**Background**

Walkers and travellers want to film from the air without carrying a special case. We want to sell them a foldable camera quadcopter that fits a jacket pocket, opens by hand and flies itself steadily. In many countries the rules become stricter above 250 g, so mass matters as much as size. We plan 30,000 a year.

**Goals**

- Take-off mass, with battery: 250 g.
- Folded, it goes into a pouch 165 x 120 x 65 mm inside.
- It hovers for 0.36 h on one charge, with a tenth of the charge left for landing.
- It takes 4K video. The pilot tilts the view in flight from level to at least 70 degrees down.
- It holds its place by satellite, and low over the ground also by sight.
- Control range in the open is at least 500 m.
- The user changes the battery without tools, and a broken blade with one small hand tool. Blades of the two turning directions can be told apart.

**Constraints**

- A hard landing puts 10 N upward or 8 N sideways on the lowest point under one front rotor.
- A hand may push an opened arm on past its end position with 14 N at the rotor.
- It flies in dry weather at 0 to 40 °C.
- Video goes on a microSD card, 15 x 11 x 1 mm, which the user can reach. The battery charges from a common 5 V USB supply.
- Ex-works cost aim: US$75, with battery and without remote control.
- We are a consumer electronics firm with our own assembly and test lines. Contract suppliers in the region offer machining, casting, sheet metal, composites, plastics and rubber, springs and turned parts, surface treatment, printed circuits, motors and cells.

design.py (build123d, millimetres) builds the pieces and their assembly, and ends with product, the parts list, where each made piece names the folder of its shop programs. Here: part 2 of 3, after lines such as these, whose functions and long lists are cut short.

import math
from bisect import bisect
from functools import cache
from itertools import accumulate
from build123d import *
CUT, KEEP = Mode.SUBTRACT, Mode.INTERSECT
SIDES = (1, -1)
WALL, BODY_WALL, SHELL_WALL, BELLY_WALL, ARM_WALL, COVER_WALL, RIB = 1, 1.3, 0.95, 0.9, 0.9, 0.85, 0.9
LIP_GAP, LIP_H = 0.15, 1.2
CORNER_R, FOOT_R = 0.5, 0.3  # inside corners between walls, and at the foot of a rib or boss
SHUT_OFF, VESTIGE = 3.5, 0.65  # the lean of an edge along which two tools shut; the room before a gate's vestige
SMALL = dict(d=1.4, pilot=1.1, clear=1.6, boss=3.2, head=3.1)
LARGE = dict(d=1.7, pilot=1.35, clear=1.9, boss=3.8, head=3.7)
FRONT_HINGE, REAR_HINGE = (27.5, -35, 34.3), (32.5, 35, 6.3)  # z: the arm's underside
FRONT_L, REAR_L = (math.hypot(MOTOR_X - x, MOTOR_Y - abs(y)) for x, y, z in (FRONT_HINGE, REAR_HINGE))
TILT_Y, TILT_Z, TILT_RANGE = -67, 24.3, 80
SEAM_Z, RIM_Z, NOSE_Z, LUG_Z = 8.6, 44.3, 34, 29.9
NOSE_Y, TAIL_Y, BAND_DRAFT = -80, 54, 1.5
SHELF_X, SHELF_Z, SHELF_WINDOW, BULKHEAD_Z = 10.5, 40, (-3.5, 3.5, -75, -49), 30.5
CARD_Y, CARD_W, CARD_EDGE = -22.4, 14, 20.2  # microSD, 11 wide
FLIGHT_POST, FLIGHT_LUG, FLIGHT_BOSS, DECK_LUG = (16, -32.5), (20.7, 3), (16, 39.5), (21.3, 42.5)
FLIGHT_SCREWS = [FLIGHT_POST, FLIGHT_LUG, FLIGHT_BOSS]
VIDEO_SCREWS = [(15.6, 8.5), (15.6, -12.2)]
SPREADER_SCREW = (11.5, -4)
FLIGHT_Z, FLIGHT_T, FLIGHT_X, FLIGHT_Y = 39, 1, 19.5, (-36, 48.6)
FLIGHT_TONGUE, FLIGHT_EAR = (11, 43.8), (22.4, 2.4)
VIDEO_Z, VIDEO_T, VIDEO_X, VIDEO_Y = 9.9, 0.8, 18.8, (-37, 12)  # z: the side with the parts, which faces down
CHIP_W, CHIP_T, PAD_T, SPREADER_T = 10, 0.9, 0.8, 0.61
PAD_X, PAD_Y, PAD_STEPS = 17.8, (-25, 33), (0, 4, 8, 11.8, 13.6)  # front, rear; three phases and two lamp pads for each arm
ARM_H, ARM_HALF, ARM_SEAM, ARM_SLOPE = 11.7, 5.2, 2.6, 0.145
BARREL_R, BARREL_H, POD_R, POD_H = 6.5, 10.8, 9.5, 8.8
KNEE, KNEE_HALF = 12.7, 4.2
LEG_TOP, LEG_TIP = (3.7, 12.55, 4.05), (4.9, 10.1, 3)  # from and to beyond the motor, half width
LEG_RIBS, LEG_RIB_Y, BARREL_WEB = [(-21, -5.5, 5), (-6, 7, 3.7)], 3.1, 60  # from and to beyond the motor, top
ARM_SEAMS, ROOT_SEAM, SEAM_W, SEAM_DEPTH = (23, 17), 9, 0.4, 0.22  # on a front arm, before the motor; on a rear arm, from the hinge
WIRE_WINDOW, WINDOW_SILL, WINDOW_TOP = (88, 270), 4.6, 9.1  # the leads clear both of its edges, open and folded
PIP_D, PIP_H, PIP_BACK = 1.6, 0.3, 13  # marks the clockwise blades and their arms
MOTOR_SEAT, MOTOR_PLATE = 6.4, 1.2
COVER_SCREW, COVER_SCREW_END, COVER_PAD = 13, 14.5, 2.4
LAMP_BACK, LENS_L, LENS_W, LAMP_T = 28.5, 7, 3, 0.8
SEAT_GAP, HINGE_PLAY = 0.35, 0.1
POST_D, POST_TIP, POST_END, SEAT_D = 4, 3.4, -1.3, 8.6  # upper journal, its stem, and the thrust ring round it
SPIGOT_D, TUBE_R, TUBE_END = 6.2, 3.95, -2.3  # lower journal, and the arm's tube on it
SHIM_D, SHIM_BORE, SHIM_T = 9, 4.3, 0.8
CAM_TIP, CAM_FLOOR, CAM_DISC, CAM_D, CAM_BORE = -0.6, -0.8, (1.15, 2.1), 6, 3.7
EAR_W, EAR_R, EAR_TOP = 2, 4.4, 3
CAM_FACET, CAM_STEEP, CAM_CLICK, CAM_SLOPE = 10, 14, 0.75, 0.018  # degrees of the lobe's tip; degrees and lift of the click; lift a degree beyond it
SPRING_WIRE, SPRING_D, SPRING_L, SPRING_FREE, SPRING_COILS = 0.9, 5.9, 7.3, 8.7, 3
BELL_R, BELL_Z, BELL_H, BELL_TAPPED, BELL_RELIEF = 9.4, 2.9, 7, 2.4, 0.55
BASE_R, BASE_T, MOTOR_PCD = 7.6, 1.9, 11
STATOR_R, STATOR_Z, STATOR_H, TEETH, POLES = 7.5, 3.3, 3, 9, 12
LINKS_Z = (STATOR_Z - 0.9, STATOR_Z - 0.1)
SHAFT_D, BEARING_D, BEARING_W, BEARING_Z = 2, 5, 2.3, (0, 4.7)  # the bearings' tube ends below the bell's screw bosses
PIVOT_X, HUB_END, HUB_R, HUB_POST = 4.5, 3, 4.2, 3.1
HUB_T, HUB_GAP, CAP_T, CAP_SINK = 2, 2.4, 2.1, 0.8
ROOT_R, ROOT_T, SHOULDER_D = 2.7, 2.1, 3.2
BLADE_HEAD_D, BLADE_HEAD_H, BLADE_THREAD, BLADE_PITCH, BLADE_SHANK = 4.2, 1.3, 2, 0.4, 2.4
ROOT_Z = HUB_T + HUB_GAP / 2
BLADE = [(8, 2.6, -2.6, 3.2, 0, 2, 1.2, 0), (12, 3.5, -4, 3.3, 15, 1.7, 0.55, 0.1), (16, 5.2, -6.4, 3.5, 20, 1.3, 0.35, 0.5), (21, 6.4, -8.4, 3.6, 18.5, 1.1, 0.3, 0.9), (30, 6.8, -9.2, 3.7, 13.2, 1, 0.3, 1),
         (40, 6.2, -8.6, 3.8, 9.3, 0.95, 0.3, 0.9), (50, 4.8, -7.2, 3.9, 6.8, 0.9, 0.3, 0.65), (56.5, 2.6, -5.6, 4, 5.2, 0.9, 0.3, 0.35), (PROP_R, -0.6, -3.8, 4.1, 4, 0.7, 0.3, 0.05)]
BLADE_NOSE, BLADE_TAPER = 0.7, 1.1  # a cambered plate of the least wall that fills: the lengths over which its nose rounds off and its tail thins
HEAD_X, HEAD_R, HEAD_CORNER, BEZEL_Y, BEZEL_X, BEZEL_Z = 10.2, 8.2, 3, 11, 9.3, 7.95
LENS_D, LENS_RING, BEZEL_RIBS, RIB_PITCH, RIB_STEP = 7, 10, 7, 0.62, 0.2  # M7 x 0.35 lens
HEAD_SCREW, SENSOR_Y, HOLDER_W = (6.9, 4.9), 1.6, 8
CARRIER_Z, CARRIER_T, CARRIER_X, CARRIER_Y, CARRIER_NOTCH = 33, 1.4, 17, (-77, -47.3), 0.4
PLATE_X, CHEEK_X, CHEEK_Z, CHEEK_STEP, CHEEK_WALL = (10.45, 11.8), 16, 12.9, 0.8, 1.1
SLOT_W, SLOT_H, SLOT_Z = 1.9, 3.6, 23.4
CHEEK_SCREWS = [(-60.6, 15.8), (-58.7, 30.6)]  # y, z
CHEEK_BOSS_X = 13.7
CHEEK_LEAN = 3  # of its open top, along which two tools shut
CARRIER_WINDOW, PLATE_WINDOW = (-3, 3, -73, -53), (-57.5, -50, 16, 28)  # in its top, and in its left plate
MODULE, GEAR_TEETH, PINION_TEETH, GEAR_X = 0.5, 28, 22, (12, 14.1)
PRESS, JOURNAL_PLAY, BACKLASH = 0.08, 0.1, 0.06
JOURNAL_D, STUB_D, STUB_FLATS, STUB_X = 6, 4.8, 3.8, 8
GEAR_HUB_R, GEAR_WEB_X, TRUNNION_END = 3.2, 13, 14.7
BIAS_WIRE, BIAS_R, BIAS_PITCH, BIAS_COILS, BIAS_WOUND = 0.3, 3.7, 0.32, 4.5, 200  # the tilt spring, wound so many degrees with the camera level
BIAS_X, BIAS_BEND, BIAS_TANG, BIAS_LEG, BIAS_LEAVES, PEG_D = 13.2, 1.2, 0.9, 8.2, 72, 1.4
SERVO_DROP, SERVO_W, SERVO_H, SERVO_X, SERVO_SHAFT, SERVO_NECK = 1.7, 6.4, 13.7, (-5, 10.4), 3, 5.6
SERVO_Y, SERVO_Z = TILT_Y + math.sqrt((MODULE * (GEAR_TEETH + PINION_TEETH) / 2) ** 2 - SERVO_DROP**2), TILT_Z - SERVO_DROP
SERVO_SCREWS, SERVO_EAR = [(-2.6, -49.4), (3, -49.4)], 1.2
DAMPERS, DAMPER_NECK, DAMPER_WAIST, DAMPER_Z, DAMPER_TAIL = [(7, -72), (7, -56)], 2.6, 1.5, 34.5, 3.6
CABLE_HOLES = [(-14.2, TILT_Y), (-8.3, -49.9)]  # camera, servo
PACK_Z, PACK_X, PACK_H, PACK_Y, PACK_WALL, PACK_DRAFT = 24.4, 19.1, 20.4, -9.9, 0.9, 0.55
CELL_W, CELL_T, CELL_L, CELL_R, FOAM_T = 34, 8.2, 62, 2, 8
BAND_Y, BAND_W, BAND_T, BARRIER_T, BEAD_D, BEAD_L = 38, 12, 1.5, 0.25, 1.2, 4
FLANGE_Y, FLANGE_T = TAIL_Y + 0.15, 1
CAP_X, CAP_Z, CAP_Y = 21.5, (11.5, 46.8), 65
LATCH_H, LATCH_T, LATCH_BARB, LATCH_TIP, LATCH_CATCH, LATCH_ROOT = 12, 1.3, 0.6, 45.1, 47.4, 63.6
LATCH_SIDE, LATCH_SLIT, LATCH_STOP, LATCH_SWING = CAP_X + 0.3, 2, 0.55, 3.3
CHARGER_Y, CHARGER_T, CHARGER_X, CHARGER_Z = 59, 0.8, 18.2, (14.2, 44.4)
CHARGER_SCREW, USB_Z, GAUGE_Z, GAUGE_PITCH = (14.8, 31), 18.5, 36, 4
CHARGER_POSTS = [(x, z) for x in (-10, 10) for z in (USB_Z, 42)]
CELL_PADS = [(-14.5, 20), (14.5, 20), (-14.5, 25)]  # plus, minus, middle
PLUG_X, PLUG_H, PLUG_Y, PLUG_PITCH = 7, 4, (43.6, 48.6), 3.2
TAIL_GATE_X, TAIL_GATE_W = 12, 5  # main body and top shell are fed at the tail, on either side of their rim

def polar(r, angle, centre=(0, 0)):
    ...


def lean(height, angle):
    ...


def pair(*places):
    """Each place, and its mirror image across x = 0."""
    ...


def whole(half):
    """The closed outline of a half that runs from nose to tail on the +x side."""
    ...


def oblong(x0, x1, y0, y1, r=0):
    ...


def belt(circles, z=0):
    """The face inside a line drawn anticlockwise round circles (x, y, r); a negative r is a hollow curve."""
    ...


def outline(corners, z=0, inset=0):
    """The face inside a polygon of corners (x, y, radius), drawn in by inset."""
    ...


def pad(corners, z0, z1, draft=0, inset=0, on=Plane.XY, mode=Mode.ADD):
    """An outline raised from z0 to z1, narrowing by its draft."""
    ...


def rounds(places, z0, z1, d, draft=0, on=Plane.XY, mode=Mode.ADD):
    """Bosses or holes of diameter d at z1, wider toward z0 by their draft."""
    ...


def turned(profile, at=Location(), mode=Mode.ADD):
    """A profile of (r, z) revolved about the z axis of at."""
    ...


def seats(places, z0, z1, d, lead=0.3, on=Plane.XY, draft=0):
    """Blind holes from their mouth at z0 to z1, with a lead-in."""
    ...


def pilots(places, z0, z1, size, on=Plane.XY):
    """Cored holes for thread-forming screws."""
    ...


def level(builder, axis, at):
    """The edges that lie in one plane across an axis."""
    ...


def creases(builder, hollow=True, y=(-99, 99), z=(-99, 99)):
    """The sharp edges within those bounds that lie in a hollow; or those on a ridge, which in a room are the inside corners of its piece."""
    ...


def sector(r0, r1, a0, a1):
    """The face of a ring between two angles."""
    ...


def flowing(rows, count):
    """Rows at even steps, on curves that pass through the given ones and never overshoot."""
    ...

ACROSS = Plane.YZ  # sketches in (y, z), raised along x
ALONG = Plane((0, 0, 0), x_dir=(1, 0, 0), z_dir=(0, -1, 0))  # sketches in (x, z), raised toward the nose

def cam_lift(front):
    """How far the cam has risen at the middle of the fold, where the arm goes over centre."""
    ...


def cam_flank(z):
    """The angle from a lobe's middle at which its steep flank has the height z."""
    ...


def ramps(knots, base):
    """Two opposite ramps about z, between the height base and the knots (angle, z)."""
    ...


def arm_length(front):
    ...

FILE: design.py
def arm_outline(front, z, inset):
    """Barrel, beam and motor pod; on a front arm also the knee over the leg."""
    length = arm_length(front)
    flank = [(6, ARM_HALF + 4, -4), (length - 13.2, ARM_HALF + 7.8, -8), (length, 0, POD_R)]
    knee = [(length + KNEE - 2.3, way * (KNEE_HALF - 2.3), 2.3) for way in (-1, 1)] + flank[-1:] if front else []
    circles = [(0, 0, BARREL_R), *((x, -y, r) for x, y, r in flank), *knee, *flank[-2::-1]]
    return belt([(x, y, r - inset) for x, y, r in circles], z)


@cache
def arm_skin(front, wall=0.0):
    """The upper shell of an arm; with wall, the room in it."""
    length, foot = arm_length(front), ARM_SEAM - bool(wall)
    with BuildPart() as skin:
        loft([arm_outline(front, z, wall + lean(z - foot, 1)) for z in (foot, ARM_H + 2)], ruled=True)
        split(bisect_by=Plane((0, ARM_HALF, ARM_H + 0.1 - wall), z_dir=(0, -ARM_SLOPE, 1)), keep=Keep.BOTTOM)
        fillet(skin.faces().sort_by(Axis.Z)[-1].edges(), 1.2 - 0.8 * wall)
        seat = POD_H - (POD_H - MOTOR_SEAT + MOTOR_PLATE) * wall / ARM_WALL
        rounds([(length, 0)], ARM_H + 2, seat, 2 * (BELL_R + 0.6 + wall), 1, mode=CUT)
        pad(oblong(length - 7.6 - wall, length + 20, -12, 12), seat, ARM_H + 2, -1, mode=CUT)
        if front:
            split(bisect_by=Plane((length + KNEE - 0.05 - wall * 1.25, 0, ARM_SEAM + 0.5), z_dir=(POD_H - ARM_SEAM - 0.5, 0, KNEE - 8.9)), keep=Keep.BOTTOM)
    return skin.part


def cover_screws(front):
    """Each as x, y, and the height at which its boss begins; the outer one also holds the lamp board."""
    return [(COVER_SCREW, 0, COVER_PAD), (arm_length(front) - COVER_SCREW_END, 0, COVER_PAD + LAMP_T)]


def motor_screws(x=0):
    return [polar(MOTOR_PCD / 2, angle, (x, 0)) for angle in (0, 120, 240)]


def wire_window():
    """Its edges lean, for the tools that shut along them."""
    first, last = WIRE_WINDOW
    flare = lean(WINDOW_TOP, SHUT_OFF)
    sections = ((0, flare, math.degrees(flare / BARREL_R)), (WINDOW_TOP, 0, 0))
    loft([Pos(0, 0, z) * sector(TUBE_R + 0.8, BARREL_R + 1 + out, first - grow, last + grow) for z, out, grow in sections], ruled=True, mode=CUT)


@cache
def arm(front):
    length = arm_length(front)
    with BuildPart() as room:
        add(arm_skin(front, ARM_WALL))
        fillet(creases(room, False, z=(MOTOR_SEAT - MOTOR_PLATE - 0.1, MOTOR_SEAT - MOTOR_PLATE + 0.1)), CORNER_R)
        rounds([(0, 0)], ARM_H, BARREL_H - 1.2, 2 * BARREL_R - 0.6, 1, mode=CUT)
    with BuildPart() as shell:
        add(arm_skin(front))
        with BuildPart(mode=Mode.PRIVATE) as lines:
            for x in [length - back for back in ARM_SEAMS] if front else [ROOT_SEAM]:
                pad(oblong(x - SEAM_W / 2, x + SEAM_W / 2, -8 if front else ARM_HALF - 1.2, 8), 0, ARM_H + 1)
            half, top = ARM_HALF + 0.05 - SEAM_DEPTH, ARM_H + 0.05 - SEAM_DEPTH
            pad([(-half, 0, 0), (half, 0, 0), (half - 0.2, top, 1), (0.2 - half, top - 2 * (half - 0.2) * ARM_SLOPE, 1)], 0, length, on=ACROSS, mode=CUT)
        add(lines.part, mode=CUT)
        add(room.part, mode=CUT)
        # hinge: a tube that runs on the spigot below and on the post above, with two slots for the cam's ears; ribs to the wall and the screw boss
        rounds([(0, 0)], BARREL_H, TUBE_END, 2 * TUBE_R, 0.55)
        for angle, end in ((0, COVER_SCREW - 1), (BARREL_WEB, BARREL_R - 0.45)):
            pad(oblong(TUBE_R - 0.5, end, -RIB / 2, RIB / 2), ARM_SEAM + 1.2, BARREL_H - 0.4, -0.55, on=Plane(Rot(0, 0, angle)))
        rounds([(0, 0)], BARREL_H, ARM_H + 1, SHIM_D + 0.4, mode=CUT)
        low, high, land = (SPIGOT_D + HINGE_PLAY) / 2, (POST_D + HINGE_PLAY) / 2, CAM_DISC[1] + SPRING_L
        turned([(0, TUBE_END), (low + 0.25, TUBE_END), (low, TUBE_END + 0.25), (low, CAM_TIP + 0.6), (low - lean(land, 0.55), land), (high, land), (high, BARREL_H - 0.15), (high + 0.15, BARREL_H), (0, BARREL_H)], mode=CUT)
        pad(oblong(-EAR_W / 2 - 0.05, EAR_W / 2 + 0.05, -TUBE_R - 0.5, TUBE_R + 0.5), EAR_TOP + cam_lift(False) + 0.2, TUBE_END, -0.55, mode=CUT)
        wire_window()
        # motor: pilot recess, screw holes, room for the clip, way for the leads
        seats([(length, 0)], POD_H, MOTOR_SEAT, 2 * BASE_R + 0.2)
        fillet(level(shell, Axis.Z, MOTOR_SEAT), FOOT_R)  # within the chamfer of the motor's base
        rounds(motor_screws(length), ARM_SEAM, POD_H, 1.8, mode=CUT)
        rounds([(length, 0)], ARM_SEAM, POD_H, 5, mode=CUT)
        pad(oblong(length - BASE_R + 0.4, length - 4, -2.1, 2.1, 1), ARM_SEAM, POD_H, mode=CUT)
        for x, y, z in cover_screws(front):
            rounds([(x, y)], ARM_H - 1.1, z, SMALL["boss"] - 0.2, 0.6)
            pilots([(x, y)], z, 7.4, SMALL)
    return shell.part


def leg_outline(z, inset=0):
    f = z / -FRONT_HINGE[2]
    near, far, half = (a + (b - a) * f for a, b in zip(LEG_TOP, LEG_TIP))
    return outline(oblong(FRONT_L + near, FRONT_L + far, -half, half, 2.2 - 0.8 * f), z, inset)


@cache
def arm_cover(front):
    length, lip = arm_length(front), ARM_SEAM + 0.9
    with BuildPart() as leg:
        loft([leg_outline(z) for z in (-FRONT_HINGE[2], 1.2)], ruled=True)
        fillet(leg.faces().sort_by(Axis.Z)[0].edges(), 0.8)
    with BuildPart() as tabs:
        extrude(arm_outline(front, COVER_WALL - 0.1, COVER_WALL / 2), ARM_SEAM - COVER_WALL + 0.1, dir=(0, 0, 1))
        extrude(arm_outline(front, ARM_SEAM, ARM_WALL + LIP_GAP), lip - ARM_SEAM, dir=(0, 0, 1))
        loft([arm_outline(front, z, ARM_WALL + LIP_GAP + RIB - lean(z - 1, 1)) for z in (0, lip + 1)], ruled=True, mode=CUT)
        spans = [(7, 14, 12), (length / 2 - 6, length / 2, 12), (length - 22, length - 10, 12), (length - 2, length + 2, 12) if front else (length + 4, length + 12, 2.5)]
        add(Part() + [pad(oblong(x0, x1, -half, half), 0, lip, mode=Mode.PRIVATE) for x0, x1, half in spans], mode=KEEP)
    with BuildPart() as cover:
        loft([arm_outline(front, z, lean(ARM_SEAM - z, 2)) for z in (0, ARM_SEAM)], ruled=True)
        fillet(cover.faces().sort_by(Axis.Z)[0].edges(), 0.9)
        loft([arm_outline(front, z, COVER_WALL + lean(ARM_SEAM - z, 2)) for z in (COVER_WALL, ARM_SEAM)], ruled=True, mode=CUT)
        add(tabs.part)
        rounds(cover_screws(front), COVER_WALL, COVER_PAD, SMALL["head"] + 2 * COVER_WALL, 1)
        fillet(level(cover, Axis.Z, COVER_WALL), FOOT_R)
        extrude(Pos(0, 0, ARM_SEAM) * sector(BARREL_R - COVER_WALL + 0.02, BARREL_R - 0.02, *WIRE_WINDOW), WINDOW_SILL - ARM_SEAM, dir=(0, 0, 1))
        if front:
            with BuildPart(mode=Mode.PRIVATE) as lines:
                for back in ARM_SEAMS:
                    pad(oblong(length - back - SEAM_W / 2, length - back + SEAM_W / 2, -8, 8), -1, ARM_SEAM + 0.1)
                pad(oblong(SEAM_DEPTH - ARM_HALF, ARM_HALF - SEAM_DEPTH, 0.1, 9, 0.8), 0, length, on=ACROSS, mode=CUT)
            add(lines.part, mode=CUT)
            # two ribs carry a knock on the leg to the screw, passing under the motor's screws
            for side in SIDES:
                with BuildPart() as rib:
                    for x0, x1, top in LEG_RIBS:
                        pad(oblong(length + x0, length + x1, side * LEG_RIB_Y, side * (LEG_RIB_Y + RIB)), COVER_WALL, top, 0.55)
                    pad(oblong(length + LEG_RIBS[0][0], length + LEG_RIBS[1][1], side * LEG_RIB_Y, side * (LEG_RIB_Y + RIB)), COVER_WALL / 2, COVER_WALL, inset=-CORNER_R)
                    fillet(creases(rib, z=(0, COVER_WALL + 0.1)), FOOT_R)
            add(leg.part - Solid.make_box(30, 30, 5, Plane((length - 10, -15, COVER_WALL - 0.05))))
            loft([leg_outline(z, COVER_WALL) for z in (COVER_WALL + 0.1 - FRONT_HINGE[2], COVER_WALL + FOOT_R + 0.1)], ruled=True, mode=CUT)
        rounds([(0, 0)], -1, lip, 2 * TUBE_R + 0.12, mode=CUT)  # it backs the tube's two halves, and keeps the cam in by its ears
        rounds(cover_screws(front), -1, COVER_PAD - 1, SMALL["head"], mode=CUT)
        rounds(cover_screws(front), 0, lip, SMALL["clear"], mode=CUT)
        with BuildSketch(), Locations((length - LAMP_BACK, 0)):
            SlotOverall(LENS_L + 0.1, LENS_W + 0.1)
        extrude(amount=1.1, mode=CUT)
    return cover.part


def marked_arm(front):
    """An arm whose rotor turns clockwise has a pip on its back, as its blades have."""
    back = ARM_H + 0.1 - ARM_SLOPE * ARM_HALF
    with BuildPart() as shell:
        add(arm(front))
        rounds([(arm_length(front) - PIP_BACK, 0)], back - 0.3, back + PIP_H, PIP_D, 10)
    return shell.part


def make_front_right_arm():
    return marked_arm(True)


def make_front_left_arm():
    return mirror(arm(True), Plane.XZ)


def make_rear_left_arm():
    return marked_arm(False)


def make_rear_right_arm():
    return mirror(arm(False), Plane.XZ)


def make_front_right_leg_cover():
    return arm_cover(True)


def make_front_left_leg_cover():
    return mirror(arm_cover(True), Plane.XZ)


def make_rear_left_arm_cover():
    return arm_cover(False)


def make_rear_right_arm_cover():
    return mirror(arm_cover(False), Plane.XZ)


def make_lamp_lens():
    """Flush in the cover; its rim reaches the lamp board, which holds it down."""
    with BuildPart() as lens:
        with BuildSketch():
            SlotOverall(LENS_L, LENS_W)
        extrude(amount=COVER_WALL)
        with BuildSketch(Plane.XY.offset(COVER_WALL)):
            SlotOverall(LENS_L + 2, LENS_W + 1.8)
        extrude(amount=COVER_PAD - COVER_WALL)
        with BuildSketch(Plane.XY.offset(1.4)):
            SlotOverall(LENS_L - 0.4, LENS_W - 0.4)
        extrude(amount=COVER_PAD, mode=CUT)
    return lens.part


def make_detent_cam():
    """Slides in the arm's tube, keyed by its ears; its two lobes ride on the spigot's track, greased."""
    (under, top), shoulder = CAM_DISC, CAM_TIP + CAM_SLOPE * CAM_FACET
    flank = [(CAM_FACET, shoulder), (cam_flank(under + 0.1), under + 0.1)]
    with BuildPart() as cam:
        ramps([*((-angle, z) for angle, z in reversed(flank)), (0, CAM_TIP), *flank], under + 0.3)
        rounds([(0, 0)], under, top, CAM_D + 3)
        rounds([(0, 0)], CAM_TIP - 1, top, CAM_D, mode=KEEP)
        ear = [(CAM_D / 2 - 0.5, under), (EAR_R, under), (EAR_R, EAR_TOP), (SPRING_D / 2 + 0.25, EAR_TOP), (SPRING_D / 2 + 0.1, top), (CAM_D / 2 - 0.5, top)]
        for side in SIDES:
            pad([(side * y, z, 0) for y, z in ear], -EAR_W / 2, EAR_W / 2, on=ACROSS)
        seats([(0, 0)], top, CAM_TIP - 1, CAM_BORE, 0.2)
    return cam.part


def make_detent_spring():
    with BuildPart() as spring:
        with BuildSketch():
            Circle(SPRING_D / 2)
            Circle(SPRING_D / 2 - SPRING_WIRE, mode=CUT)
        extrude(amount=SPRING_L)
    return spring.part


def make_hinge_shim():
    with BuildPart() as shim:
        with BuildSketch():
            Circle(SHIM_D / 2)
            Circle(SHIM_BORE / 2, mode=CUT)
        extrude(amount=SHIM_T)
    return shim.part


# ---------------------------------------------------------------- motor (one bought unit) and propeller

def make_motor_base():
    with BuildPart() as base:
        bore, top = BEARING_D / 2, BEARING_Z[1] + BEARING_W
        turned([(bore, 0), (BASE_R - 0.2, 0), (BASE_R, 0.2), (BASE_R, BASE_T), (bore + 1.1, BASE_T), (bore + 1.1, STATOR_Z), (bore + 0.7, STATOR_Z), (bore + 0.7, top), (bore, top),
                (bore, BEARING_Z[1]), (bore - 0.4, BEARING_Z[1]), (bore - 0.4, BEARING_W), (bore, BEARING_W)])
        rounds(motor_screws(), 0, BASE_T, 1.6, mode=CUT)
        pad(oblong(-BASE_R - 1, -4, -2.1, 2.1, 1), 0, BASE_T, mode=CUT)
    return base.part


def make_motor_stator():
    """Nine-tooth stack of laminations."""
    with BuildPart() as stator:
        with BuildSketch(Plane.XY.offset(STATOR_Z)):
            Circle(STATOR_R)
            Circle(STATOR_R - 0.6, mode=CUT)
            with PolarLocations(STATOR_R, TEETH, 180 / TEETH):
                Rectangle(2, 1.2, mode=CUT)
            with PolarLocations(5.3, TEETH):
                Rectangle(3.6, 1.2)
            Circle(4)
            Circle(BEARING_D / 2 + 0.7, mode=CUT)
        extrude(amount=STATOR_H)
    return stator.part


def make_motor_winding():
    """Nine coils, and the ring of their links under the stack."""
    middle = STATOR_Z + STATOR_H / 2
    with BuildPart() as winding:
        for k in range(TEETH):
            tooth = Plane(Rot(0, 0, 360 * k / TEETH) * ACROSS.location)
            pad(oblong(-1.4, 1.4, middle - 2.3, middle + 2.3, 1.1), 4.2, 6.6, on=tooth)
            pad(oblong(-0.6, 0.6, STATOR_Z, STATOR_Z + STATOR_H), 4.2, 6.6, on=tooth, mode=CUT)
        turned([(4.5, LINKS_Z[0]), (5.6, LINKS_Z[0]), (5.6, LINKS_Z[1]), (4.5, LINKS_Z[1])])
    return winding.part


def make_motor_bearing():
    """682ZZ, 2 x 5 x 2.3."""
    with BuildPart() as bearing:
        bore, rim = SHAFT_D / 2 + 0.02, BEARING_D / 2
        face = [(bore, 0), (bore + 0.4, 0), (bore + 0.4, 0.15), (rim - 0.4, 0.15), (rim - 0.4, 0), (rim, 0)]
        turned([*face, *((r, BEARING_W - z) for r, z in reversed(face))])
    return bearing.part


def make_motor_bell():
    """The rotor: bell, twelve magnets, shaft, and the clip under the lower bearing."""
    top, ring, lid, shaft = BELL_Z + BELL_H, BELL_R - 0.6, BELL_Z + BELL_H - 1.7, SHAFT_D / 2
    collar = BEARING_Z[1] + BEARING_W + 0.03
    with BuildPart() as bell:
        turned([(0, -0.9), (shaft, -0.9), (shaft, -0.45), (2, -0.45), (2, -0.18), (1.4, -0.18), (1.4, -0.03), (shaft, -0.03), (shaft, collar), (1.4, collar), (1.4, lid), (ring, lid), (ring, BELL_Z), (BELL_R, BELL_Z),
                (BELL_R, top - 0.3), (BELL_R - 0.3, top), (shaft, top), (shaft, top + 0.8), (shaft - 0.2, top + 1), (0, top + 1)])
        for k in range(POLES):
            extrude(Pos(0, 0, STATOR_Z - 0.4) * sector(STATOR_R + 0.2, ring, 360 * k / POLES - 12, 360 * k / POLES + 12), STATOR_H + 0.8, dir=(0, 0, 1))
        for start in (32, 97, 212, 277):
            extrude(Pos(0, 0, lid) * sector(4.4, 8, start, start + 51), top - lid, dir=(0, 0, 1), mode=CUT)
        rounds(pair((PIVOT_X, 0)), lid, top - BELL_TAPPED, BLADE_THREAD + 1.6)
        rounds(pair((PIVOT_X, 0)), top - BELL_TAPPED, top, BLADE_THREAD, mode=CUT)
        rounds(pair((PIVOT_X, 0)), top - BELL_RELIEF, top, BLADE_THREAD + 0.1, mode=CUT)  # clears the run-out of a blade screw's thread
    return bell.part


def hub_outline(z, inset=0):
    return belt([(-PIVOT_X, 0, HUB_END - inset), (0, 0, HUB_R - inset), (PIVOT_X, 0, HUB_END - inset), (0, 0, HUB_R - inset)], z)


def make_hub_base():
    """Centred by the motor's shaft. It and the cap set the blades' height; the screws alone bear their pull."""
    with BuildPart() as hub:
        extrude(hub_outline(0), HUB_T, dir=(0, 0, 1))
        post = HUB_T + HUB_GAP
        turned([(0, HUB_T), (HUB_POST / 2, HUB_T), (HUB_POST / 2, post), (0.9, post), (0.9, post + 0.8), (0.7, post + 1), (0, post + 1)])
        rounds(pair((PIVOT_X, 0)), HUB_T, post, 2 * (ROOT_R + VESTIGE), mode=CUT)  # the post clears the gate at each blade's root
        seats([(0, 0)], 0, 1.1, SHAFT_D + 0.05, 0.2)
        seats(pair((PIVOT_X, 0)), HUB_T, 0, SHOULDER_D + 0.1, 0.2)
    return hub.part


def make_hub_cap():
    with BuildPart() as cap:
        extrude(hub_outline(0), CAP_T, dir=(0, 0, 1))
        fillet(cap.faces().sort_by(Axis.Z)[-1].edges(), 0.4)
        seats([(0, 0)], 0, 1.1, 1.9, 0.15)
        seats(pair((PIVOT_X, 0)), CAP_T - CAP_SINK, 0, SHOULDER_D + 0.1, 0.15)
        rounds(pair((PIVOT_X, 0)), CAP_T - CAP_SINK, CAP_T, BLADE_HEAD_D + 0.2, mode=CUT)
    return cap.part


def blade_point(row, turn, share=1):
    """A point of the aerofoil: the nose at turn 0, the trailing edge at 180 on the back and -180 on the underside; at share 0, of its camber line."""
    r, lead, trail, z, pitch, thick, land, camber = row
    half, s = (lead - trail) / 2, math.cos(math.radians(turn))
    depth = math.copysign(math.sqrt(math.tanh(half * (1 - s) / BLADE_NOSE)), turn) * (land + (thick - land) * math.tanh(half * (1 + s) / BLADE_TAPER))
    return Vector(r - PIVOT_X, (lead + trail) / 2 + half * s, z - ROOT_Z + half * math.tan(math.radians(pitch)) * s + camber * (1 - s * s) + share * depth / 2)


def blade_rows():
    return flowing(BLADE, 22)


def blade_section(row):
    turns = [-180, *range(-153, 154, 17), 180]
    points = [blade_point(row, turn) for turn in turns]
    return Face(Wire([Edge.make_spline(points, parameters=[math.sin(math.radians(turn / 2)) for turn in turns]), Edge.make_line(points[-1], points[0])]))


@cache
def make_blade_ccw():
    """Origin on its pivot; it points along +x and moves toward +y."""
    with BuildPart() as blade:
        loft([blade_section(row) for row in blade_rows()])
        pad([(-ROOT_R, -ROOT_R, ROOT_R - 0.1), (BLADE[0][0] - PIVOT_X, -ROOT_R, 0), (BLADE[0][0] - PIVOT_X, ROOT_R, 0), (-ROOT_R, ROOT_R, ROOT_R - 0.1)], -ROOT_T / 2, ROOT_T / 2)
        rounds([(0, 0)], -ROOT_T, ROOT_T, SHOULDER_D + 0.15, mode=CUT)
    return blade.part


def make_blade_cw():
    """The other hand, with a pip on its back."""
    x, y, z = blade_point(BLADE[2], 80)
    with BuildPart() as blade:
        add(make_blade_ccw().mirror(Plane.XZ))
        rounds([(x, -y)], z - 0.6, z + PIP_H + 0.1, PIP_D, 10)
    return blade.part


SHOULDER_L = HUB_T + HUB_GAP + CAP_T - CAP_SINK
BLADE_BLANK, BLADE_RUNOUT, BLADE_SOCKET, SOCKET_DEPTH = BLADE_THREAD - 0.65 * BLADE_PITCH, 0.5, 1.5, 1
NECK_R = 0.12


def blade_screw_profile(thread):
    """From the tip to the top of the head; z = 0 is the underside of the head."""
    tip, r, head = -SHOULDER_L - BLADE_SHANK, BLADE_BLANK / 2, BLADE_HEAD_D / 2
    shank = [(thread / 2, tip + 0.2), (thread / 2, -SHOULDER_L - BLADE_RUNOUT), (r, -SHOULDER_L - BLADE_RUNOUT)] if thread > BLADE_BLANK else [(r, tip + 0.1)]
    return [(0, tip), (r - 0.08, tip), *shank, (r, -SHOULDER_L), (SHOULDER_D / 2, -SHOULDER_L), (SHOULDER_D / 2, 0), (head, 0), (head, BLADE_HEAD_H - 0.4), (head - 0.4, BLADE_HEAD_H), (0, BLADE_HEAD_H)]


def make_blade_screw():
    """Shoulder screw, M2, class 10.9. Its shoulder passes both hub plates and is drawn onto the bell with 600 N,
    so that it stays seated up to 330 N mm; a blade's full pull is 200 N mm."""
    with BuildPart() as screw:
        turned(blade_screw_profile(BLADE_THREAD))
        corners = ((-SHOULDER_L, BLADE_BLANK / 2), (0, SHOULDER_D / 2))
        fillet([e for e in screw.edges().filter_by(GeomType.CIRCLE) if any(math.dist((e.arc_center.Z, e.radius), c) < 0.01 for c in corners)], NECK_R)
        with BuildSketch(Plane.XY.offset(BLADE_HEAD_H)):
            RegularPolygon(BLADE_SOCKET / 2, 6, major_radius=False)
        extrude(amount=-SOCKET_DEPTH, mode=CUT)
    return screw.part


# ---------------------------------------------------------------- camera

def inner_plate_x(z):
    return PLATE_X[0] + lean(CARRIER_Z - z, 0.6)


def cheek_outline():
    """In (y, z)."""
    front, back = CARRIER_Y[0] + 0.6, CARRIER_Y[1]
    return [(front, CHEEK_Z, 6), (back, CHEEK_Z, 3), (back, CARRIER_Z + 3, 0), (front, CARRIER_Z + 3, 0)]


def cheek_top():
    return Plane((PLATE_X[1], 0, CARRIER_Z - 0.1), z_dir=(lean(1, CHEEK_LEAN), 0, 1))


def bias_peg():
    """In (y, z): where the tilt spring's long leg bears."""
    return polar(BIAS_LEG - 0.8, BIAS_LEAVES + 90, polar(BIAS_R + BIAS_WIRE / 2 + PEG_D / 2, BIAS_LEAVES, (TILT_Y, TILT_Z)))

def make_camera_carrier():
    top = CARRIER_Z + CARRIER_T
    with BuildPart() as carrier:
        for side in SIDES:
            pad(cheek_outline(), side * 9, side * PLATE_X[1], on=ACROSS)
            rounds(CHEEK_SCREWS, side * PLATE_X[1], side * CHEEK_BOSS_X, SMALL["boss"], on=ACROSS)
        pad([(-inner_plate_x(10), 10, 0), (inner_plate_x(10), 10, 0), (PLATE_X[0], CARRIER_Z, 0), (-PLATE_X[0], CARRIER_Z, 0)], 40, 80, on=ALONG, mode=CUT)
        split(bisect_by=Plane.XY.offset(CARRIER_Z), keep=Keep.BOTTOM)
        pad(oblong(-CARRIER_X, CARRIER_X, *CARRIER_Y, 1.5), CARRIER_Z, top)
        pad(oblong(-PLATE_X[0], PLATE_X[0], CARRIER_Y[0] - 1, SERVO_Y - SERVO_W / 2 - 2.5), CARRIER_Z, CARRIER_Z + CARRIER_NOTCH, mode=CUT)
        rounds([bias_peg()], PLATE_X[1], TRUNNION_END + 0.1, PEG_D, 0.6, ACROSS)
        # cups for the dampers' buttons, bosses for the servo
        rounds(pair(*DAMPERS), top, DAMPER_Z + WALL, 6.8)
        rounds(pair(*DAMPERS), CARRIER_Z, DAMPER_Z, 4.8, mode=CUT)
        rounds(pair(*DAMPERS), CARRIER_Z, DAMPER_Z + WALL, DAMPER_NECK, mode=CUT)
        rounds(SERVO_SCREWS, top, top + 2.8, SMALL["boss"])
        rounds(SERVO_SCREWS, CARRIER_Z, top + 2.8, SMALL["pilot"], mode=CUT)
        pad(oblong(*CARRIER_WINDOW, 2), CARRIER_Z, top, mode=CUT)
        pad(oblong(*PLATE_WINDOW, 2), -9, -PLATE_X[1], on=ACROSS, mode=CUT)
        # ways for the leads, which are laid in through slots with their plugs on
        rounds(CABLE_HOLES, CARRIER_Z, top, 2.6, mode=CUT)
        (u, v), (x, y) = CABLE_HOLES
        pad(oblong(-CARRIER_X - 1, u, v - 0.6, v + 0.6), CARRIER_Z, top, mode=CUT)
        pad(oblong(x - 0.6, x + 0.6, y, CARRIER_Y[1] + 1), CARRIER_Z, top, mode=CUT)
        # bearings of the two trunnions, and the seat of the servo's neck
        for side in SIDES:
            seats([(TILT_Y, TILT_Z)], side * PLATE_X[1], side * 9, JOURNAL_D + JOURNAL_PLAY, 0.2, ACROSS)
            rounds(CHEEK_SCREWS, side * 9, side * CHEEK_BOSS_X, SMALL["pilot"], on=ACROSS, mode=CUT)
        rounds([(SERVO_Y, SERVO_Z)], 9, PLATE_X[1], SERVO_NECK + 0.1, on=ACROSS, mode=CUT)
    return carrier.part


@cache
def make_right_cheek():
    """Covers the gears and the tilt spring; the left one covers the cable. Its face is a raised panel."""
    rim = CHEEK_X - CHEEK_STEP
    with BuildPart() as cheek:
        pad(cheek_outline(), PLATE_X[1], rim, 1, on=ACROSS)
        fillet(cheek.faces().sort_by(Axis.X)[-1].edges(), 0.4)
        pad(cheek_outline(), rim, CHEEK_X, 3, CHEEK_STEP, ACROSS)
        fillet(cheek.faces().sort_by(Axis.X)[-1].edges(), 0.4)
        pad(cheek_outline(), PLATE_X[1], rim - WALL, 1, WALL, ACROSS, CUT)
        pad(cheek_outline(), rim - WALL, CHEEK_X - CHEEK_WALL, 3, CHEEK_STEP + WALL, ACROSS, CUT)
        rounds(CHEEK_SCREWS, rim - 0.05, CHEEK_BOSS_X, SMALL["head"] + 1.8, on=ACROSS)
        split(bisect_by=cheek_top(), keep=Keep.BOTTOM)
        rounds(CHEEK_SCREWS, CHEEK_X, CHEEK_BOSS_X + 1, SMALL["head"], on=ACROSS, mode=CUT)
        rounds(CHEEK_SCREWS, CHEEK_X, CHEEK_BOSS_X, SMALL["clear"], on=ACROSS, mode=CUT)
        pad(oblong(PLATE_X[1], PLATE_X[1] + SLOT_W, CARRIER_Y[0], CARRIER_Y[0] + 2.5), SLOT_Z - SLOT_H / 2, SLOT_Z + SLOT_H / 2, mode=CUT)
    return cheek.part


def make_left_cheek():
    return mirror(make_right_cheek(), Plane.YZ)


def stub(x0, x1, play=0, mode=Mode.ADD):
    """The end of a trunnion, with the two flats that turn the head; about the x axis."""
    with BuildPart(mode=Mode.PRIVATE) as end:
        rounds([(0, 0)], x0, x1, STUB_D + play, on=ACROSS)
        pad(oblong(-(STUB_FLATS + play) / 2, (STUB_FLATS + play) / 2, -STUB_D, STUB_D), x0, x1, on=ACROSS, mode=KEEP)
    add(end.part, mode=mode)


def stub_sockets():
    """Through both halves of the head, whose screws draw them shut on the trunnions' flats, without play."""
    for side in SIDES:
        stub(side * (STUB_X - 1), side * (HEAD_X + 1), -PRESS, CUT)


def head_screws():
    """In (x, z)."""
    return [(side * HEAD_SCREW[0], side * HEAD_SCREW[1]) for side in SIDES]


def head_blocks(depth, r):
    """Taken from the room in either half of the head: two corners for the screws, and the sockets of the trunnions."""
    for side, (x, z) in zip(SIDES, head_screws()):
        pad(oblong(x - side * r, side * (HEAD_X + 3), z - side * r, side * (HEAD_R + 3), r), 0, depth, -0.6, on=ALONG, mode=CUT)
        pad(oblong(side * STUB_X, side * (HEAD_X + 1), -side * 3.5, z), 0, depth, -0.6, on=ALONG, mode=CUT)


def make_camera_front():
    """Origin on the tilt axis. The bezel is a shallow funnel of ribs between two smooth fans."""
    floor = BEZEL_Y - BEZEL_RIBS * RIB_STEP - 0.2
    section = lambda depth, x, z, r, inset=0: ALONG * outline(oblong(-x, x, -z, z, r), depth, inset)
    with BuildPart() as funnel:
        steps = [p for k in range(BEZEL_RIBS) for p in ((LENS_RING / 2 + k * RIB_PITCH, floor + (k + 1) * RIB_STEP + 0.1), (LENS_RING / 2 + (k + 0.6) * RIB_PITCH, floor + (k + 1) * RIB_STEP - 0.12))]
        turned([(0, floor), (LENS_RING / 2 - 0.15, floor), *steps, (BEZEL_X + 1.5, BEZEL_Y - 0.2), (BEZEL_X + 1.5, BEZEL_Y + 1), (0, BEZEL_Y + 1)], ALONG.location)
        pad(oblong(-BEZEL_X, BEZEL_X, -BEZEL_Z, BEZEL_Z, 4.6), 0, BEZEL_Y + 2, inset=0.8, on=ALONG, mode=KEEP)
        for way in SIDES:
            with BuildPart(mode=Mode.PRIVATE) as fan:
                pad([(-1.4, way * 3.4, 0), (1.4, way * 3.4, 0), (6.2, way * 9, 0), (-6.2, way * 9, 0)], 0, BEZEL_Y + 1, on=ALONG)
                split(bisect_by=Plane((0, -floor - 0.55, way * LENS_RING / 2), z_dir=(0, -1, -way * 0.42)), keep=Keep.BOTTOM)
                rounds([(0, 0)], 0, BEZEL_Y + 1, LENS_RING + 0.3, on=ALONG, mode=CUT)
            add(fan.part, mode=CUT)
    with BuildPart() as room:
        loft([section(0, HEAD_X, HEAD_R, HEAD_CORNER, WALL), section(floor - 1, BEZEL_X + 0.2, BEZEL_Z + 0.05, 4.2, WALL)], ruled=True)
        head_blocks(floor, SMALL["boss"] / 2)
        # four ribs seat the sensor board, and key its square lens holder
        for x, z in pair((2.4, HOLDER_W / 2 + 0.1), (2.4, -HOLDER_W / 2 - 0.1)):
            pad(oblong(x - WALL / 2, x + WALL / 2, z, 2.2 * z), SENSOR_Y + 0.8, floor, -0.6, on=ALONG, mode=CUT)
        fillet(creases(room, False, y=(-floor, -0.1)), CORNER_R)
    with BuildPart() as front:
        loft([section(0, HEAD_X, HEAD_R, HEAD_CORNER), section(BEZEL_Y, BEZEL_X, BEZEL_Z, 4.6)], ruled=True)
        add([funnel.part, room.part], mode=CUT)
        turned([(0, 0), (LENS_D / 2 + 0.1, 0), (LENS_D / 2 + 0.1, floor - 0.3), (LENS_RING / 2 - 0.7, floor + 0.05), (0, floor + 0.05)], ALONG.location, CUT)
        pilots(head_screws(), 0, 4.8, SMALL, ALONG)
        stub_sockets()
    return front.part


def camera_back_skin(wall=0.0):
    with BuildPart() as skin:
        rounds([(0, 0)], -HEAD_X - 1, HEAD_X + 1, 2 * (HEAD_R - wall), on=ACROSS)
        pad([(side * (HEAD_X - wall - way * lean(HEAD_R + 1, 1)), way * (HEAD_R + 1), 0) for side, way in ((-1, -1), (1, -1), (1, 1), (-1, 1))], -10, 10, mode=KEEP)
        fillet([e for f in skin.faces().filter_by(GeomType.PLANE) for e in f.edges()], HEAD_CORNER - wall)
        split(bisect_by=Plane.XZ, keep=Keep.BOTTOM)
    return skin.part


def make_camera_back():
    with BuildPart() as room:
        add(camera_back_skin(WALL))
        head_blocks(-HEAD_R, SMALL["head"] / 2 + RIB)
    with BuildPart() as back:
        add(camera_back_skin())
        stub_sockets()
        add(room.part, mode=CUT)
        rounds([(0, 4), (0, -4)], -6.4, SENSOR_Y, 1.6, 0.6, ALONG)
        rounds(head_screws(), -HEAD_R, -1, SMALL["head"] - 0.1, 0.6, ALONG, CUT)
        rounds(head_screws(), -2, 1, SMALL["clear"], on=ALONG, mode=CUT)
    return back.part


def make_camera_module():
    """Sensor board with its gyro, lens holder and lens; it looks along z, from the tilt axis."""
    with BuildPart() as module:
        pad(oblong(-4.3, 4.3, -6, 6, 0.8), SENSOR_Y, SENSOR_Y + 0.8)
        pad(oblong(0, 4, -2.4, 2.4, 0.3), SENSOR_Y - 1.5, SENSOR_Y)
        pad(oblong(-HOLDER_W / 2, HOLDER_W / 2, -HOLDER_W / 2, HOLDER_W / 2, 0.8), SENSOR_Y + 0.8, SENSOR_Y + 3.6)
        turned([(0, SENSOR_Y + 3.6), (LENS_D / 2, SENSOR_Y + 3.6), (LENS_D / 2, 9.3), (2.6, 9.3), (2.4, 8.8), (0, 8.8)])
    return module.part


def make_camera_lens():
    """The front glass of the module's lens."""
    with BuildPart() as lens:
        with BuildSketch(Plane.XZ):
            with BuildLine():
                Polyline((2.55, 9.25), (2.4, 8.8), (0, 8.8), (0, 9.8))
                TangentArc((0, 9.8), (2.55, 9.25), tangent=(1, 0))
            make_face()
        revolve(axis=Axis.Z)
    return lens.part


def gear_face(teeth, first):
    """Involute teeth of 20 degrees; the first tooth at that angle."""
    pitch, pressure = MODULE * teeth / 2, math.radians(20)
    base, tip, root = pitch * math.cos(pressure), pitch + MODULE, pitch - 1.25 * MODULE
    involute = lambda r: math.tan(math.acos(min(base / r, 1))) - math.acos(min(base / r, 1))
    half = lambda r: math.degrees((math.pi * MODULE / 2 - BACKLASH / 2) / (2 * pitch) + involute(pitch) - involute(r))
    edges = []
    for k in range(teeth):
        at, step = first + 360 * k / teeth, 360 / teeth
        up, down = ([(*polar(r, at + way * half(r)), 0) for r in (root, pitch, tip)] for way in (-1, 1))
        edges += [Edge.make_three_point_arc(*up), Edge.make_line(up[2], down[2]), Edge.make_three_point_arc(*down[::-1]), Edge.make_line(down[0], (*polar(root, at + step - half(root)), 0))]
    return Face(Wire(edges))


MESH_ANGLE = math.degrees(math.atan2(SERVO_Z - TILT_Z, SERVO_Y - TILT_Y))


def bias_path():
    """The tilt spring's wire, about z: a tang along a radius, a bend, the coils, and the long leg. The tang's angle goes with it."""
    start = BIAS_LEAVES - 360 * BIAS_COILS
    tang = start - math.degrees(math.asin(BIAS_BEND / (BIAS_R - BIAS_BEND)))
    reach, top = math.sqrt((BIAS_R - BIAS_BEND) ** 2 - BIAS_BEND**2), BIAS_X + BIAS_PITCH * BIAS_COILS
    at = lambda r, angle, z=BIAS_X: Vector(*polar(r, angle), z)
    coils = Edge.make_helix(BIAS_PITCH, top - BIAS_X, BIAS_R, (0, 0, BIAS_X)).rotate(Axis.Z, start)
    end = at(BIAS_R, BIAS_LEAVES, top)
    return [Edge.make_line(at(reach - BIAS_TANG, tang), at(reach, tang)), Edge.make_tangent_arc(at(reach, tang), at(1, tang, 0), at(BIAS_R, start)), coils, Edge.make_line(end, end + at(BIAS_LEG, BIAS_LEAVES + 90, 0))], tang


def make_tilt_spring():
    """Torsion spring round the gear's hub. It leans the camera toward the ground with 1.6 to 2.7 N mm, which takes up the play of teeth, journals and servo."""
    edges, tang = bias_path()
    with BuildPart() as spring:
        with BuildSketch(Plane(edges[0] @ 0, z_dir=edges[0] % 0)):
            Circle(BIAS_WIRE / 2)
        sweep(path=Wire(edges))
    return spring.part


def make_tilt_gear():
    """Gear and right trunnion in one, about the x axis; a slot in its hub takes the spring's tang."""
    with BuildPart() as gear:
        extrude(ACROSS.offset(GEAR_X[0]) * gear_face(GEAR_TEETH, MESH_ANGLE), GEAR_X[1] - GEAR_X[0], dir=(1, 0, 0))
        rounds([(0, 0)], GEAR_WEB_X, GEAR_X[1], 10, on=ACROSS, mode=CUT)
        rounds([(0, 0)], GEAR_WEB_X, TRUNNION_END, 2 * GEAR_HUB_R, on=ACROSS)
        rounds([(0, 0)], HEAD_X + 0.05, GEAR_X[0], JOURNAL_D, on=ACROSS)
        stub(STUB_X, HEAD_X + 0.05)
        chamfer(gear.faces().sort_by(Axis.X)[0].edges(), 0.3)
        rounds([(0, 0)], TRUNNION_END, HEAD_X + 1, 3.2, 1, ACROSS, CUT)
        pad(oblong(0, GEAR_HUB_R + 1, -BIAS_WIRE / 2, 1.3), GEAR_WEB_X, TRUNNION_END, on=Plane(ACROSS.location * Rot(0, 0, bias_path()[1])), mode=CUT)
    return gear.part


def servo_shaft(x0, x1, play=0, mode=Mode.ADD):
    with BuildPart(mode=Mode.PRIVATE) as shaft:
        rounds([(0, 0)], x0, x1, SERVO_SHAFT + play, on=ACROSS)
        pad(oblong(-3, 3, -3, SERVO_SHAFT / 2 - 0.5 + play / 2), x0, x1, on=ACROSS, mode=KEEP)
    add(shaft.part, mode=mode)


def make_servo_pinion():
    """Pressed onto the flat of the servo's shaft, about the x axis."""
    with BuildPart() as pinion:
        extrude(ACROSS.offset(GEAR_X[0]) * gear_face(PINION_TEETH, MESH_ANGLE + 180 + 180 / PINION_TEETH), GEAR_X[1] - GEAR_X[0], dir=(1, 0, 0))
        servo_shaft(*GEAR_X, -PRESS, CUT)
        chamfer(pinion.faces().sort_by(Axis.X)[0].inner_wires()[0].edges(), 0.25)
    return pinion.part


def make_pivot_bush():
    """The left trunnion, about the x axis. The camera's lead is laid in through its slit, and bends up in its flared bore."""
    with BuildPart() as bush:
        turned([(0, -HEAD_X - 0.05), (JOURNAL_D / 2, -HEAD_X - 0.05), (JOURNAL_D / 2, -GEAR_X[0]), (4.6, -GEAR_X[0]), (4.6, -TRUNNION_END), (0, -TRUNNION_END)], ACROSS.location)
        stub(-STUB_X, -HEAD_X - 0.05)
        chamfer(bush.faces().sort_by(Axis.X)[-1].edges(), 0.3)
        with BuildSketch(Plane.XY):
            with BuildLine():
                Polyline((-9.7, 1), (-STUB_X, 0.98), (-STUB_X, 0), (-TRUNNION_END, 0), (-TRUNNION_END, 3.7), (-13.1, 3.65))
                TangentArc((-9.7, 1), (-13.1, 3.65), tangent=(-1, 0.01))
            make_face()
        revolve(axis=Axis.X, mode=CUT)
        extrude(ACROSS.offset(-TRUNNION_END) * sector(2, 5, -15, 115), TRUNNION_END - 13.1, dir=(1, 0, 0), mode=CUT)
        pad(oblong(-0.6, 0.6, -5, 0), -TRUNNION_END, -STUB_X, 0.5, on=ACROSS, mode=CUT)
    return bush.part


def make_servo_case():
    """About its output axis; two ears lie under the carrier's plate."""
    top = CARRIER_Z - SERVO_Z
    with BuildPart() as case:
        pad(oblong(-SERVO_W / 2, SERVO_W / 2, top - SERVO_H, top, 0.5), *SERVO_X, on=ACROSS)
        rounds([(0, 0)], SERVO_X[1], PLATE_X[1] + 0.1, SERVO_NECK, on=ACROSS)
        rounds([(0, 0)], 6, PLATE_X[1] + 0.1, SERVO_SHAFT + 0.06, on=ACROSS, mode=CUT)
        rounds([(0, 0)], 5, 6, SERVO_SHAFT + 1.06, on=ACROSS, mode=CUT)
        for x, y in SERVO_SCREWS:
            pad(oblong(x - 1.9, x + 1.9, 0, y - SERVO_Y + 1.8, 1), top - SERVO_EAR, top)
            rounds([(x, y - SERVO_Y)], top - SERVO_EAR, top, SMALL["clear"], mode=CUT)
    return case.part


def make_servo_output():
    with BuildPart() as output:
        rounds([(0, 0)], 5.03, 5.97, SERVO_SHAFT + 1, on=ACROSS)
        rounds([(0, 0)], 5.97, GEAR_X[0], SERVO_SHAFT, on=ACROSS)
        servo_shaft(GEAR_X[0], GEAR_X[1])
    return output.part


def make_damper():
    """Silicone, 35 Shore A; buttons through the carrier below and the shelf above. Its waist hangs the camera at about 75 Hz,
    half the rotors' rate in hover. It is drawn through the shelf by its tail. z = 0 is the underside of the carrier's cup."""
    neck, waist, top, over = DAMPER_NECK / 2, DAMPER_WAIST / 2, SHELF_Z - DAMPER_Z, SHELF_Z + BODY_WALL - DAMPER_Z
    collar = [(neck, 0), (2.1, 0), (2.1, 0.55), (waist + 0.3, 0.85), (waist, 1.15)]
    with BuildPart() as damper:
        turned([(0, -1.2), (1.1, -1.2), (1.9, -0.3), (1.9, 0), (neck, 0), *((r, WALL + z) for r, z in collar), *((r, top - z) for r, z in reversed(collar)),
                (neck, over), (1.75, over), (1.75, over + 0.3), (0.8, over + 2.2), (0.7, over + 2.2 + DAMPER_TAIL), (0, over + 2.2 + DAMPER_TAIL)])
    return damper.part


# ---------------------------------------------------------------- battery

def pack_outline():
    """In (x, z)."""
    return oblong(-PACK_X, PACK_X, PACK_Z - PACK_H / 2, PACK_Z + PACK_H / 2, 2.2)


def cap_outline():
    return whole([(CAP_X, CAP_Z[0], 4), (CAP_X, CAP_Z[1], 5.5)])


def make_battery_sleeve():
    back = FLANGE_Y + FLANGE_T
    with BuildPart() as sleeve:
        pad(pack_outline(), -FLANGE_Y, -PACK_Y, PACK_DRAFT, on=ALONG)
        chamfer(sleeve.faces().sort_by(Axis.Y)[0].edges(), 0.5)
        pad(cap_outline(), -back, -FLANGE_Y, on=ALONG)
        fillet(sleeve.faces().filter_by_position(Axis.Y, FLANGE_Y - 0.01, FLANGE_Y + 0.01)[0].inner_wires()[0].edges(), CORNER_R)
        # a tongue that centres the cap for welding
        pad(cap_outline(), -back, -back - 0.8, inset=WALL + 0.1, on=ALONG)
        pad(cap_outline(), -back, -back - 0.8, inset=WALL + 0.1 + RIB, on=ALONG, mode=CUT)
        pad(pack_outline(), -back - 1, -PACK_Y - PACK_WALL, PACK_DRAFT, PACK_WALL - lean(FLANGE_T + 1, PACK_DRAFT), ALONG, CUT)
        fillet(level(sleeve, Axis.Y, PACK_Y + PACK_WALL), CORNER_R)
        # a dimple in the flange clears the gates of main body and top shell
        dimple, sunk = oblong(TAIL_GATE_X - TAIL_GATE_W / 2 - 0.7, TAIL_GATE_X + TAIL_GATE_W / 2 + 0.7, RIM_Z - 1.6, RIM_Z + 1.4, 0.8), TAIL_Y + VESTIGE - FLANGE_Y
        pad([(x, z - 0.5, r) for x, z, r in dimple], -back, -back - sunk, 30, -0.4, ALONG)
        pad(dimple, -FLANGE_Y, -FLANGE_Y - sunk, 30, on=ALONG, mode=CUT)
        # notches for the latches; what is left of the flange stops a finger from bending them too far
        for side in SIDES:
            for x, y in ((PACK_X + 0.05, back), (CAP_X - LATCH_T - LATCH_STOP, FLANGE_Y)):
                pad(oblong(side * x, side * 25, PACK_Z - LATCH_H / 2 - 1, PACK_Z + LATCH_H / 2 + 1), -back - 1, -y, on=ALONG, mode=CUT)
        z = FLIGHT_Z + FLIGHT_T
        pad(oblong(-PLUG_X - 0.1, PLUG_X + 0.1, z - 0.1, z + PLUG_H + 0.1), -back - 1, -FLANGE_Y, on=ALONG, mode=CUT)
    return sleeve.part


def gauge_places():
    return [((k - 1.5) * GAUGE_PITCH, GAUGE_Z) for k in range(4)]


def latch_slits(side):
    for way in SIDES:
        edge = PACK_Z + way * LATCH_H / 2
        pad(oblong(side * (CAP_X - 3), side * (CAP_X + 1), edge, edge + way * LATCH_SLIT), -FLANGE_Y - FLANGE_T, -LATCH_ROOT, SHUT_OFF, on=ALONG, mode=CUT)


def barb_room(side, tip, mode=Mode.ADD):
    """A latch's barb and the way to it, which narrows from the cap's rim, for the tool that forms the catch."""
    half = LATCH_H / 2 - 0.05
    return pad(oblong(side * (CAP_X - 1.2), side * (CAP_X + 3), PACK_Z - half, PACK_Z + half), -FLANGE_Y - FLANGE_T, -tip, SHUT_OFF, on=ALONG, mode=mode)


def make_battery_cap():
    """A latch is cut free in each side wall; it reaches into the body and hooks behind a shoulder."""
    front, catch, barb = FLANGE_Y + FLANGE_T, LATCH_CATCH - 0.25, LATCH_SIDE + LATCH_BARB - 0.05
    low, high = PACK_Z - LATCH_H / 2, PACK_Z + LATCH_H / 2
    with BuildPart() as cap:
        pad(cap_outline(), -front, -CAP_Y, 1.5, on=ALONG)
        fillet(cap.faces().sort_by(Axis.Y)[-1].edges(), 1.3)
        pad(cap_outline(), -front, WALL - CAP_Y, 1.5, WALL, ALONG, CUT)
        fillet(level(cap, Axis.Y, CAP_Y - WALL), CORNER_R)
        for side in SIDES:
            root = CAP_X - LATCH_T - lean(CAP_Y - WALL - front, 1.5)
            leaf = [(CAP_X - LATCH_T, front, 0), (CAP_X - 0.5, front, 0), (CAP_X - 0.8, CAP_Y - 0.7, 0), (root - CORNER_R, CAP_Y - 0.7, 0), (root - CORNER_R, CAP_Y - WALL, 0), (root, CAP_Y - WALL, CORNER_R)]
            pad([(side * x, y, r) for x, y, r in leaf], low - LATCH_SLIT / 2, high + LATCH_SLIT / 2)
            latch_slits(side)
            pad(oblong(side * (CAP_X - LATCH_T), side * CAP_X, low, high), -front, -LATCH_TIP, 0.52, on=ALONG)
            hook = [(CAP_X - 0.5, front), (CAP_X - 0.5, LATCH_TIP + 0.1), (CAP_X - 0.15, LATCH_TIP + 0.1), (barb, catch - 0.4), (barb, catch), (CAP_X + 0.08, catch), (CAP_X, front)]
            with BuildPart():
                pad([(side * x, y, 0) for x, y in hook], low, high)
                barb_room(side, LATCH_TIP, KEEP)
        rounds(pair(CHARGER_SCREW), 0.5 - CAP_Y, -CHARGER_Y - CHARGER_T, SMALL["boss"], 0.6, ALONG)
        rounds(CHARGER_POSTS, 0.5 - CAP_Y, -CHARGER_Y - CHARGER_T, 1.8, 0.6, ALONG)
        pilots(pair(CHARGER_SCREW), -CHARGER_Y - CHARGER_T, 1 - CAP_Y, SMALL, ALONG)
        pad(oblong(-4.4, 4.4, USB_Z - 2, USB_Z + 2, 1), -CAP_Y, -CAP_Y + 2, on=ALONG, mode=CUT)  # USB micro-B
        rounds(gauge_places(), -CAP_Y, -CAP_Y + 2, 1.2, on=ALONG, mode=CUT)
    return cap.part


def make_cell():
    """Along y from its front end."""
    with BuildPart() as cell:
        pad(oblong(-CELL_W / 2, CELL_W / 2, 0, CELL_T, CELL_R), 0, -CELL_L, on=ALONG)
    return cell.part


def make_cell_band():
    """Foam tape round both cells at their tab end, at its free thickness; the sleeve squeezes it by a third."""
    stack = oblong(-CELL_W / 2, CELL_W / 2, -CELL_T, CELL_T, CELL_R)
    with BuildPart() as band:
        pad(stack, 0, -BAND_W, inset=-BAND_T, on=ALONG)
        pad(stack, 0, -BAND_W, on=ALONG, mode=CUT)
    return band.part


def barrier_outline():
    """About the middle of the cells' end; the leads pass in the two notches."""
    x, notch, z = CELL_W / 2 + 0.8, CELL_PADS[1][0] - 1.5, CELL_T + 0.7
    return whole([(x, -z, 1), (x, 3 - z, 0.5), (notch, 3 - z, 1), (notch, 2.2, 1), (x, 2.2, 0.5), (x, z, 1)])


def make_cell_barrier():
    """Insulating film between the pouches and the board's screws and joints."""
    with BuildPart() as film:
        pad(barrier_outline(), 0, BARRIER_T)
    return film.part


def bead_x():
    """The thermistor lies in the groove between the two cells, and touches both."""
    return CELL_W / 2 - CELL_R + math.sqrt((CELL_R + BEAD_D / 2) ** 2 - CELL_R**2)


def make_cell_thermistor():
    with BuildPart() as bead:
        rounds([(0, 0)], 0, -BEAD_L, BEAD_D, on=ALONG)
        fillet(bead.edges().filter_by(GeomType.CIRCLE), 0.3)
    return bead.part


def make_cell_pad():
    """Foam on the battery board, at its free thickness; the cells squeeze it by a third."""
    with BuildPart() as foam:
        pad(oblong(-12, 12, -8, 8), 0, FOAM_T, on=ALONG)
    return foam.part


def blade_places():
    return [(k - 1.5) * PLUG_PITCH for k in range(4)]


def make_battery_plug():
    """Four blades, two for each pole; z = 0 is the top of the flight board."""
    with BuildPart() as plug:
        pad(oblong(-PLUG_X, PLUG_X, *PLUG_Y, 0.4), 0, PLUG_H)
        for x in blade_places():
            pad([(PLUG_Y[1], 0.9, 0), (PLUG_Y[1] + 4.5, 0.9, 0.8), (PLUG_Y[1] + 4.5, PLUG_H - 0.9, 0.8), (PLUG_Y[1], PLUG_H - 0.9, 0)], x - 0.3, x + 0.3, on=ACROSS)
    return plug.part


def make_battery_socket():
    with BuildPart() as socket:
        pad(oblong(-PLUG_X, PLUG_X, PLUG_Y[1] + 0.3, CHARGER_Y), 0, PLUG_H)
        for x in blade_places():
            pad(oblong(x - 0.3, x + 0.3, PLUG_Y[1], PLUG_Y[1] + 5), 0.7, PLUG_H - 0.7, mode=CUT)
    return socket.part


# ---------------------------------------------------------------- boards and modules

def flight_outline():
    x, y = FLIGHT_TONGUE
    (out, half), middle = FLIGHT_EAR, FLIGHT_LUG[1]
    ear = [(FLIGHT_X, middle - half - 1.5, 1), (out, middle - half, 1.5), (out, middle + half, 1.5), (FLIGHT_X, middle + half + 1.5, 1)]
    return whole([(FLIGHT_X, FLIGHT_Y[0], 2), *ear, (FLIGHT_X, y, 2), (x, y, 1), (x, FLIGHT_Y[1], 1)])


def video_outline():
    """As the board lies with its parts up; in the product it is turned over about y."""
    corners = oblong(-VIDEO_X, VIDEO_X, *VIDEO_Y, 2)
    tongue = [(VIDEO_X, CARD_Y - 9.5, 1), (CARD_EDGE, CARD_Y - 8, 1), (CARD_EDGE, CARD_Y + 8, 1), (VIDEO_X, CARD_Y + 9.5, 1)]
    return [*corners[:2], *tongue, *corners[2:]]


def charger_outline():
    """In (x, z)."""
    return oblong(-CHARGER_X, CHARGER_X, *CHARGER_Z, 3)


def lamp_outline():
    """From its screw toward the hinge."""
    return oblong(-19.5, 2.6, -2.7, 2.7, 1)


def wire_pads(front, side):
    """Where an arm's leads end on the flight board."""
    return [(side * PAD_X, PAD_Y[0] + step if front else PAD_Y[1] - step) for step in PAD_STEPS]


FLIGHT_HOLES = [(x, y, LARGE["clear"]) for x, y in pair(*FLIGHT_SCREWS)]
VIDEO_HOLES = [*((x, y, SMALL["clear"]) for x, y in pair(*VIDEO_SCREWS)), *((x, y, SMALL["boss"] + 0.4) for x, y in pair(SPREADER_SCREW))]
CHARGER_HOLES = [(x, z, SMALL["clear"]) for x, z in pair(CHARGER_SCREW)]
LAMP_HOLES = [(0, 0, SMALL["clear"])]


def bare_board(corners, thickness, holes):
    with BuildPart() as board:
        pad(corners, 0, thickness)
        for x, y, d in holes:
            with Locations((x, y, thickness)):
                Hole(d / 2)
    return board.part


def make_flight_board():
    return bare_board(flight_outline(), FLIGHT_T, FLIGHT_HOLES)


def make_video_board():
    return bare_board(video_outline(), VIDEO_T, VIDEO_HOLES)


def make_battery_board():
    return bare_board(charger_outline(), CHARGER_T, CHARGER_HOLES)


def make_lamp_board():
    return bare_board(lamp_outline(), LAMP_T, LAMP_HOLES)


def block(w, length, h, r=0):
    with BuildPart() as part:
        pad(oblong(-w / 2, w / 2, -length / 2, length / 2, r), 0, h)
    return part.part


def make_video_processor():
    return block(CHIP_W, CHIP_W, CHIP_T)


def make_barometer_foam():
    """Open-cell; it keeps the rotors' wash off the sensor, over which it is stuck."""
    with BuildPart() as foam:
        pad(oblong(-2.5, 2.5, -2.5, 2.5), 0, 3)
        pad(oblong(-1.3, 1.3, -1.3, 1.3), 0, 1, mode=CUT)
    return foam.part


def make_thermal_pad():
    return block(CHIP_W, CHIP_W, PAD_T + 0.2)
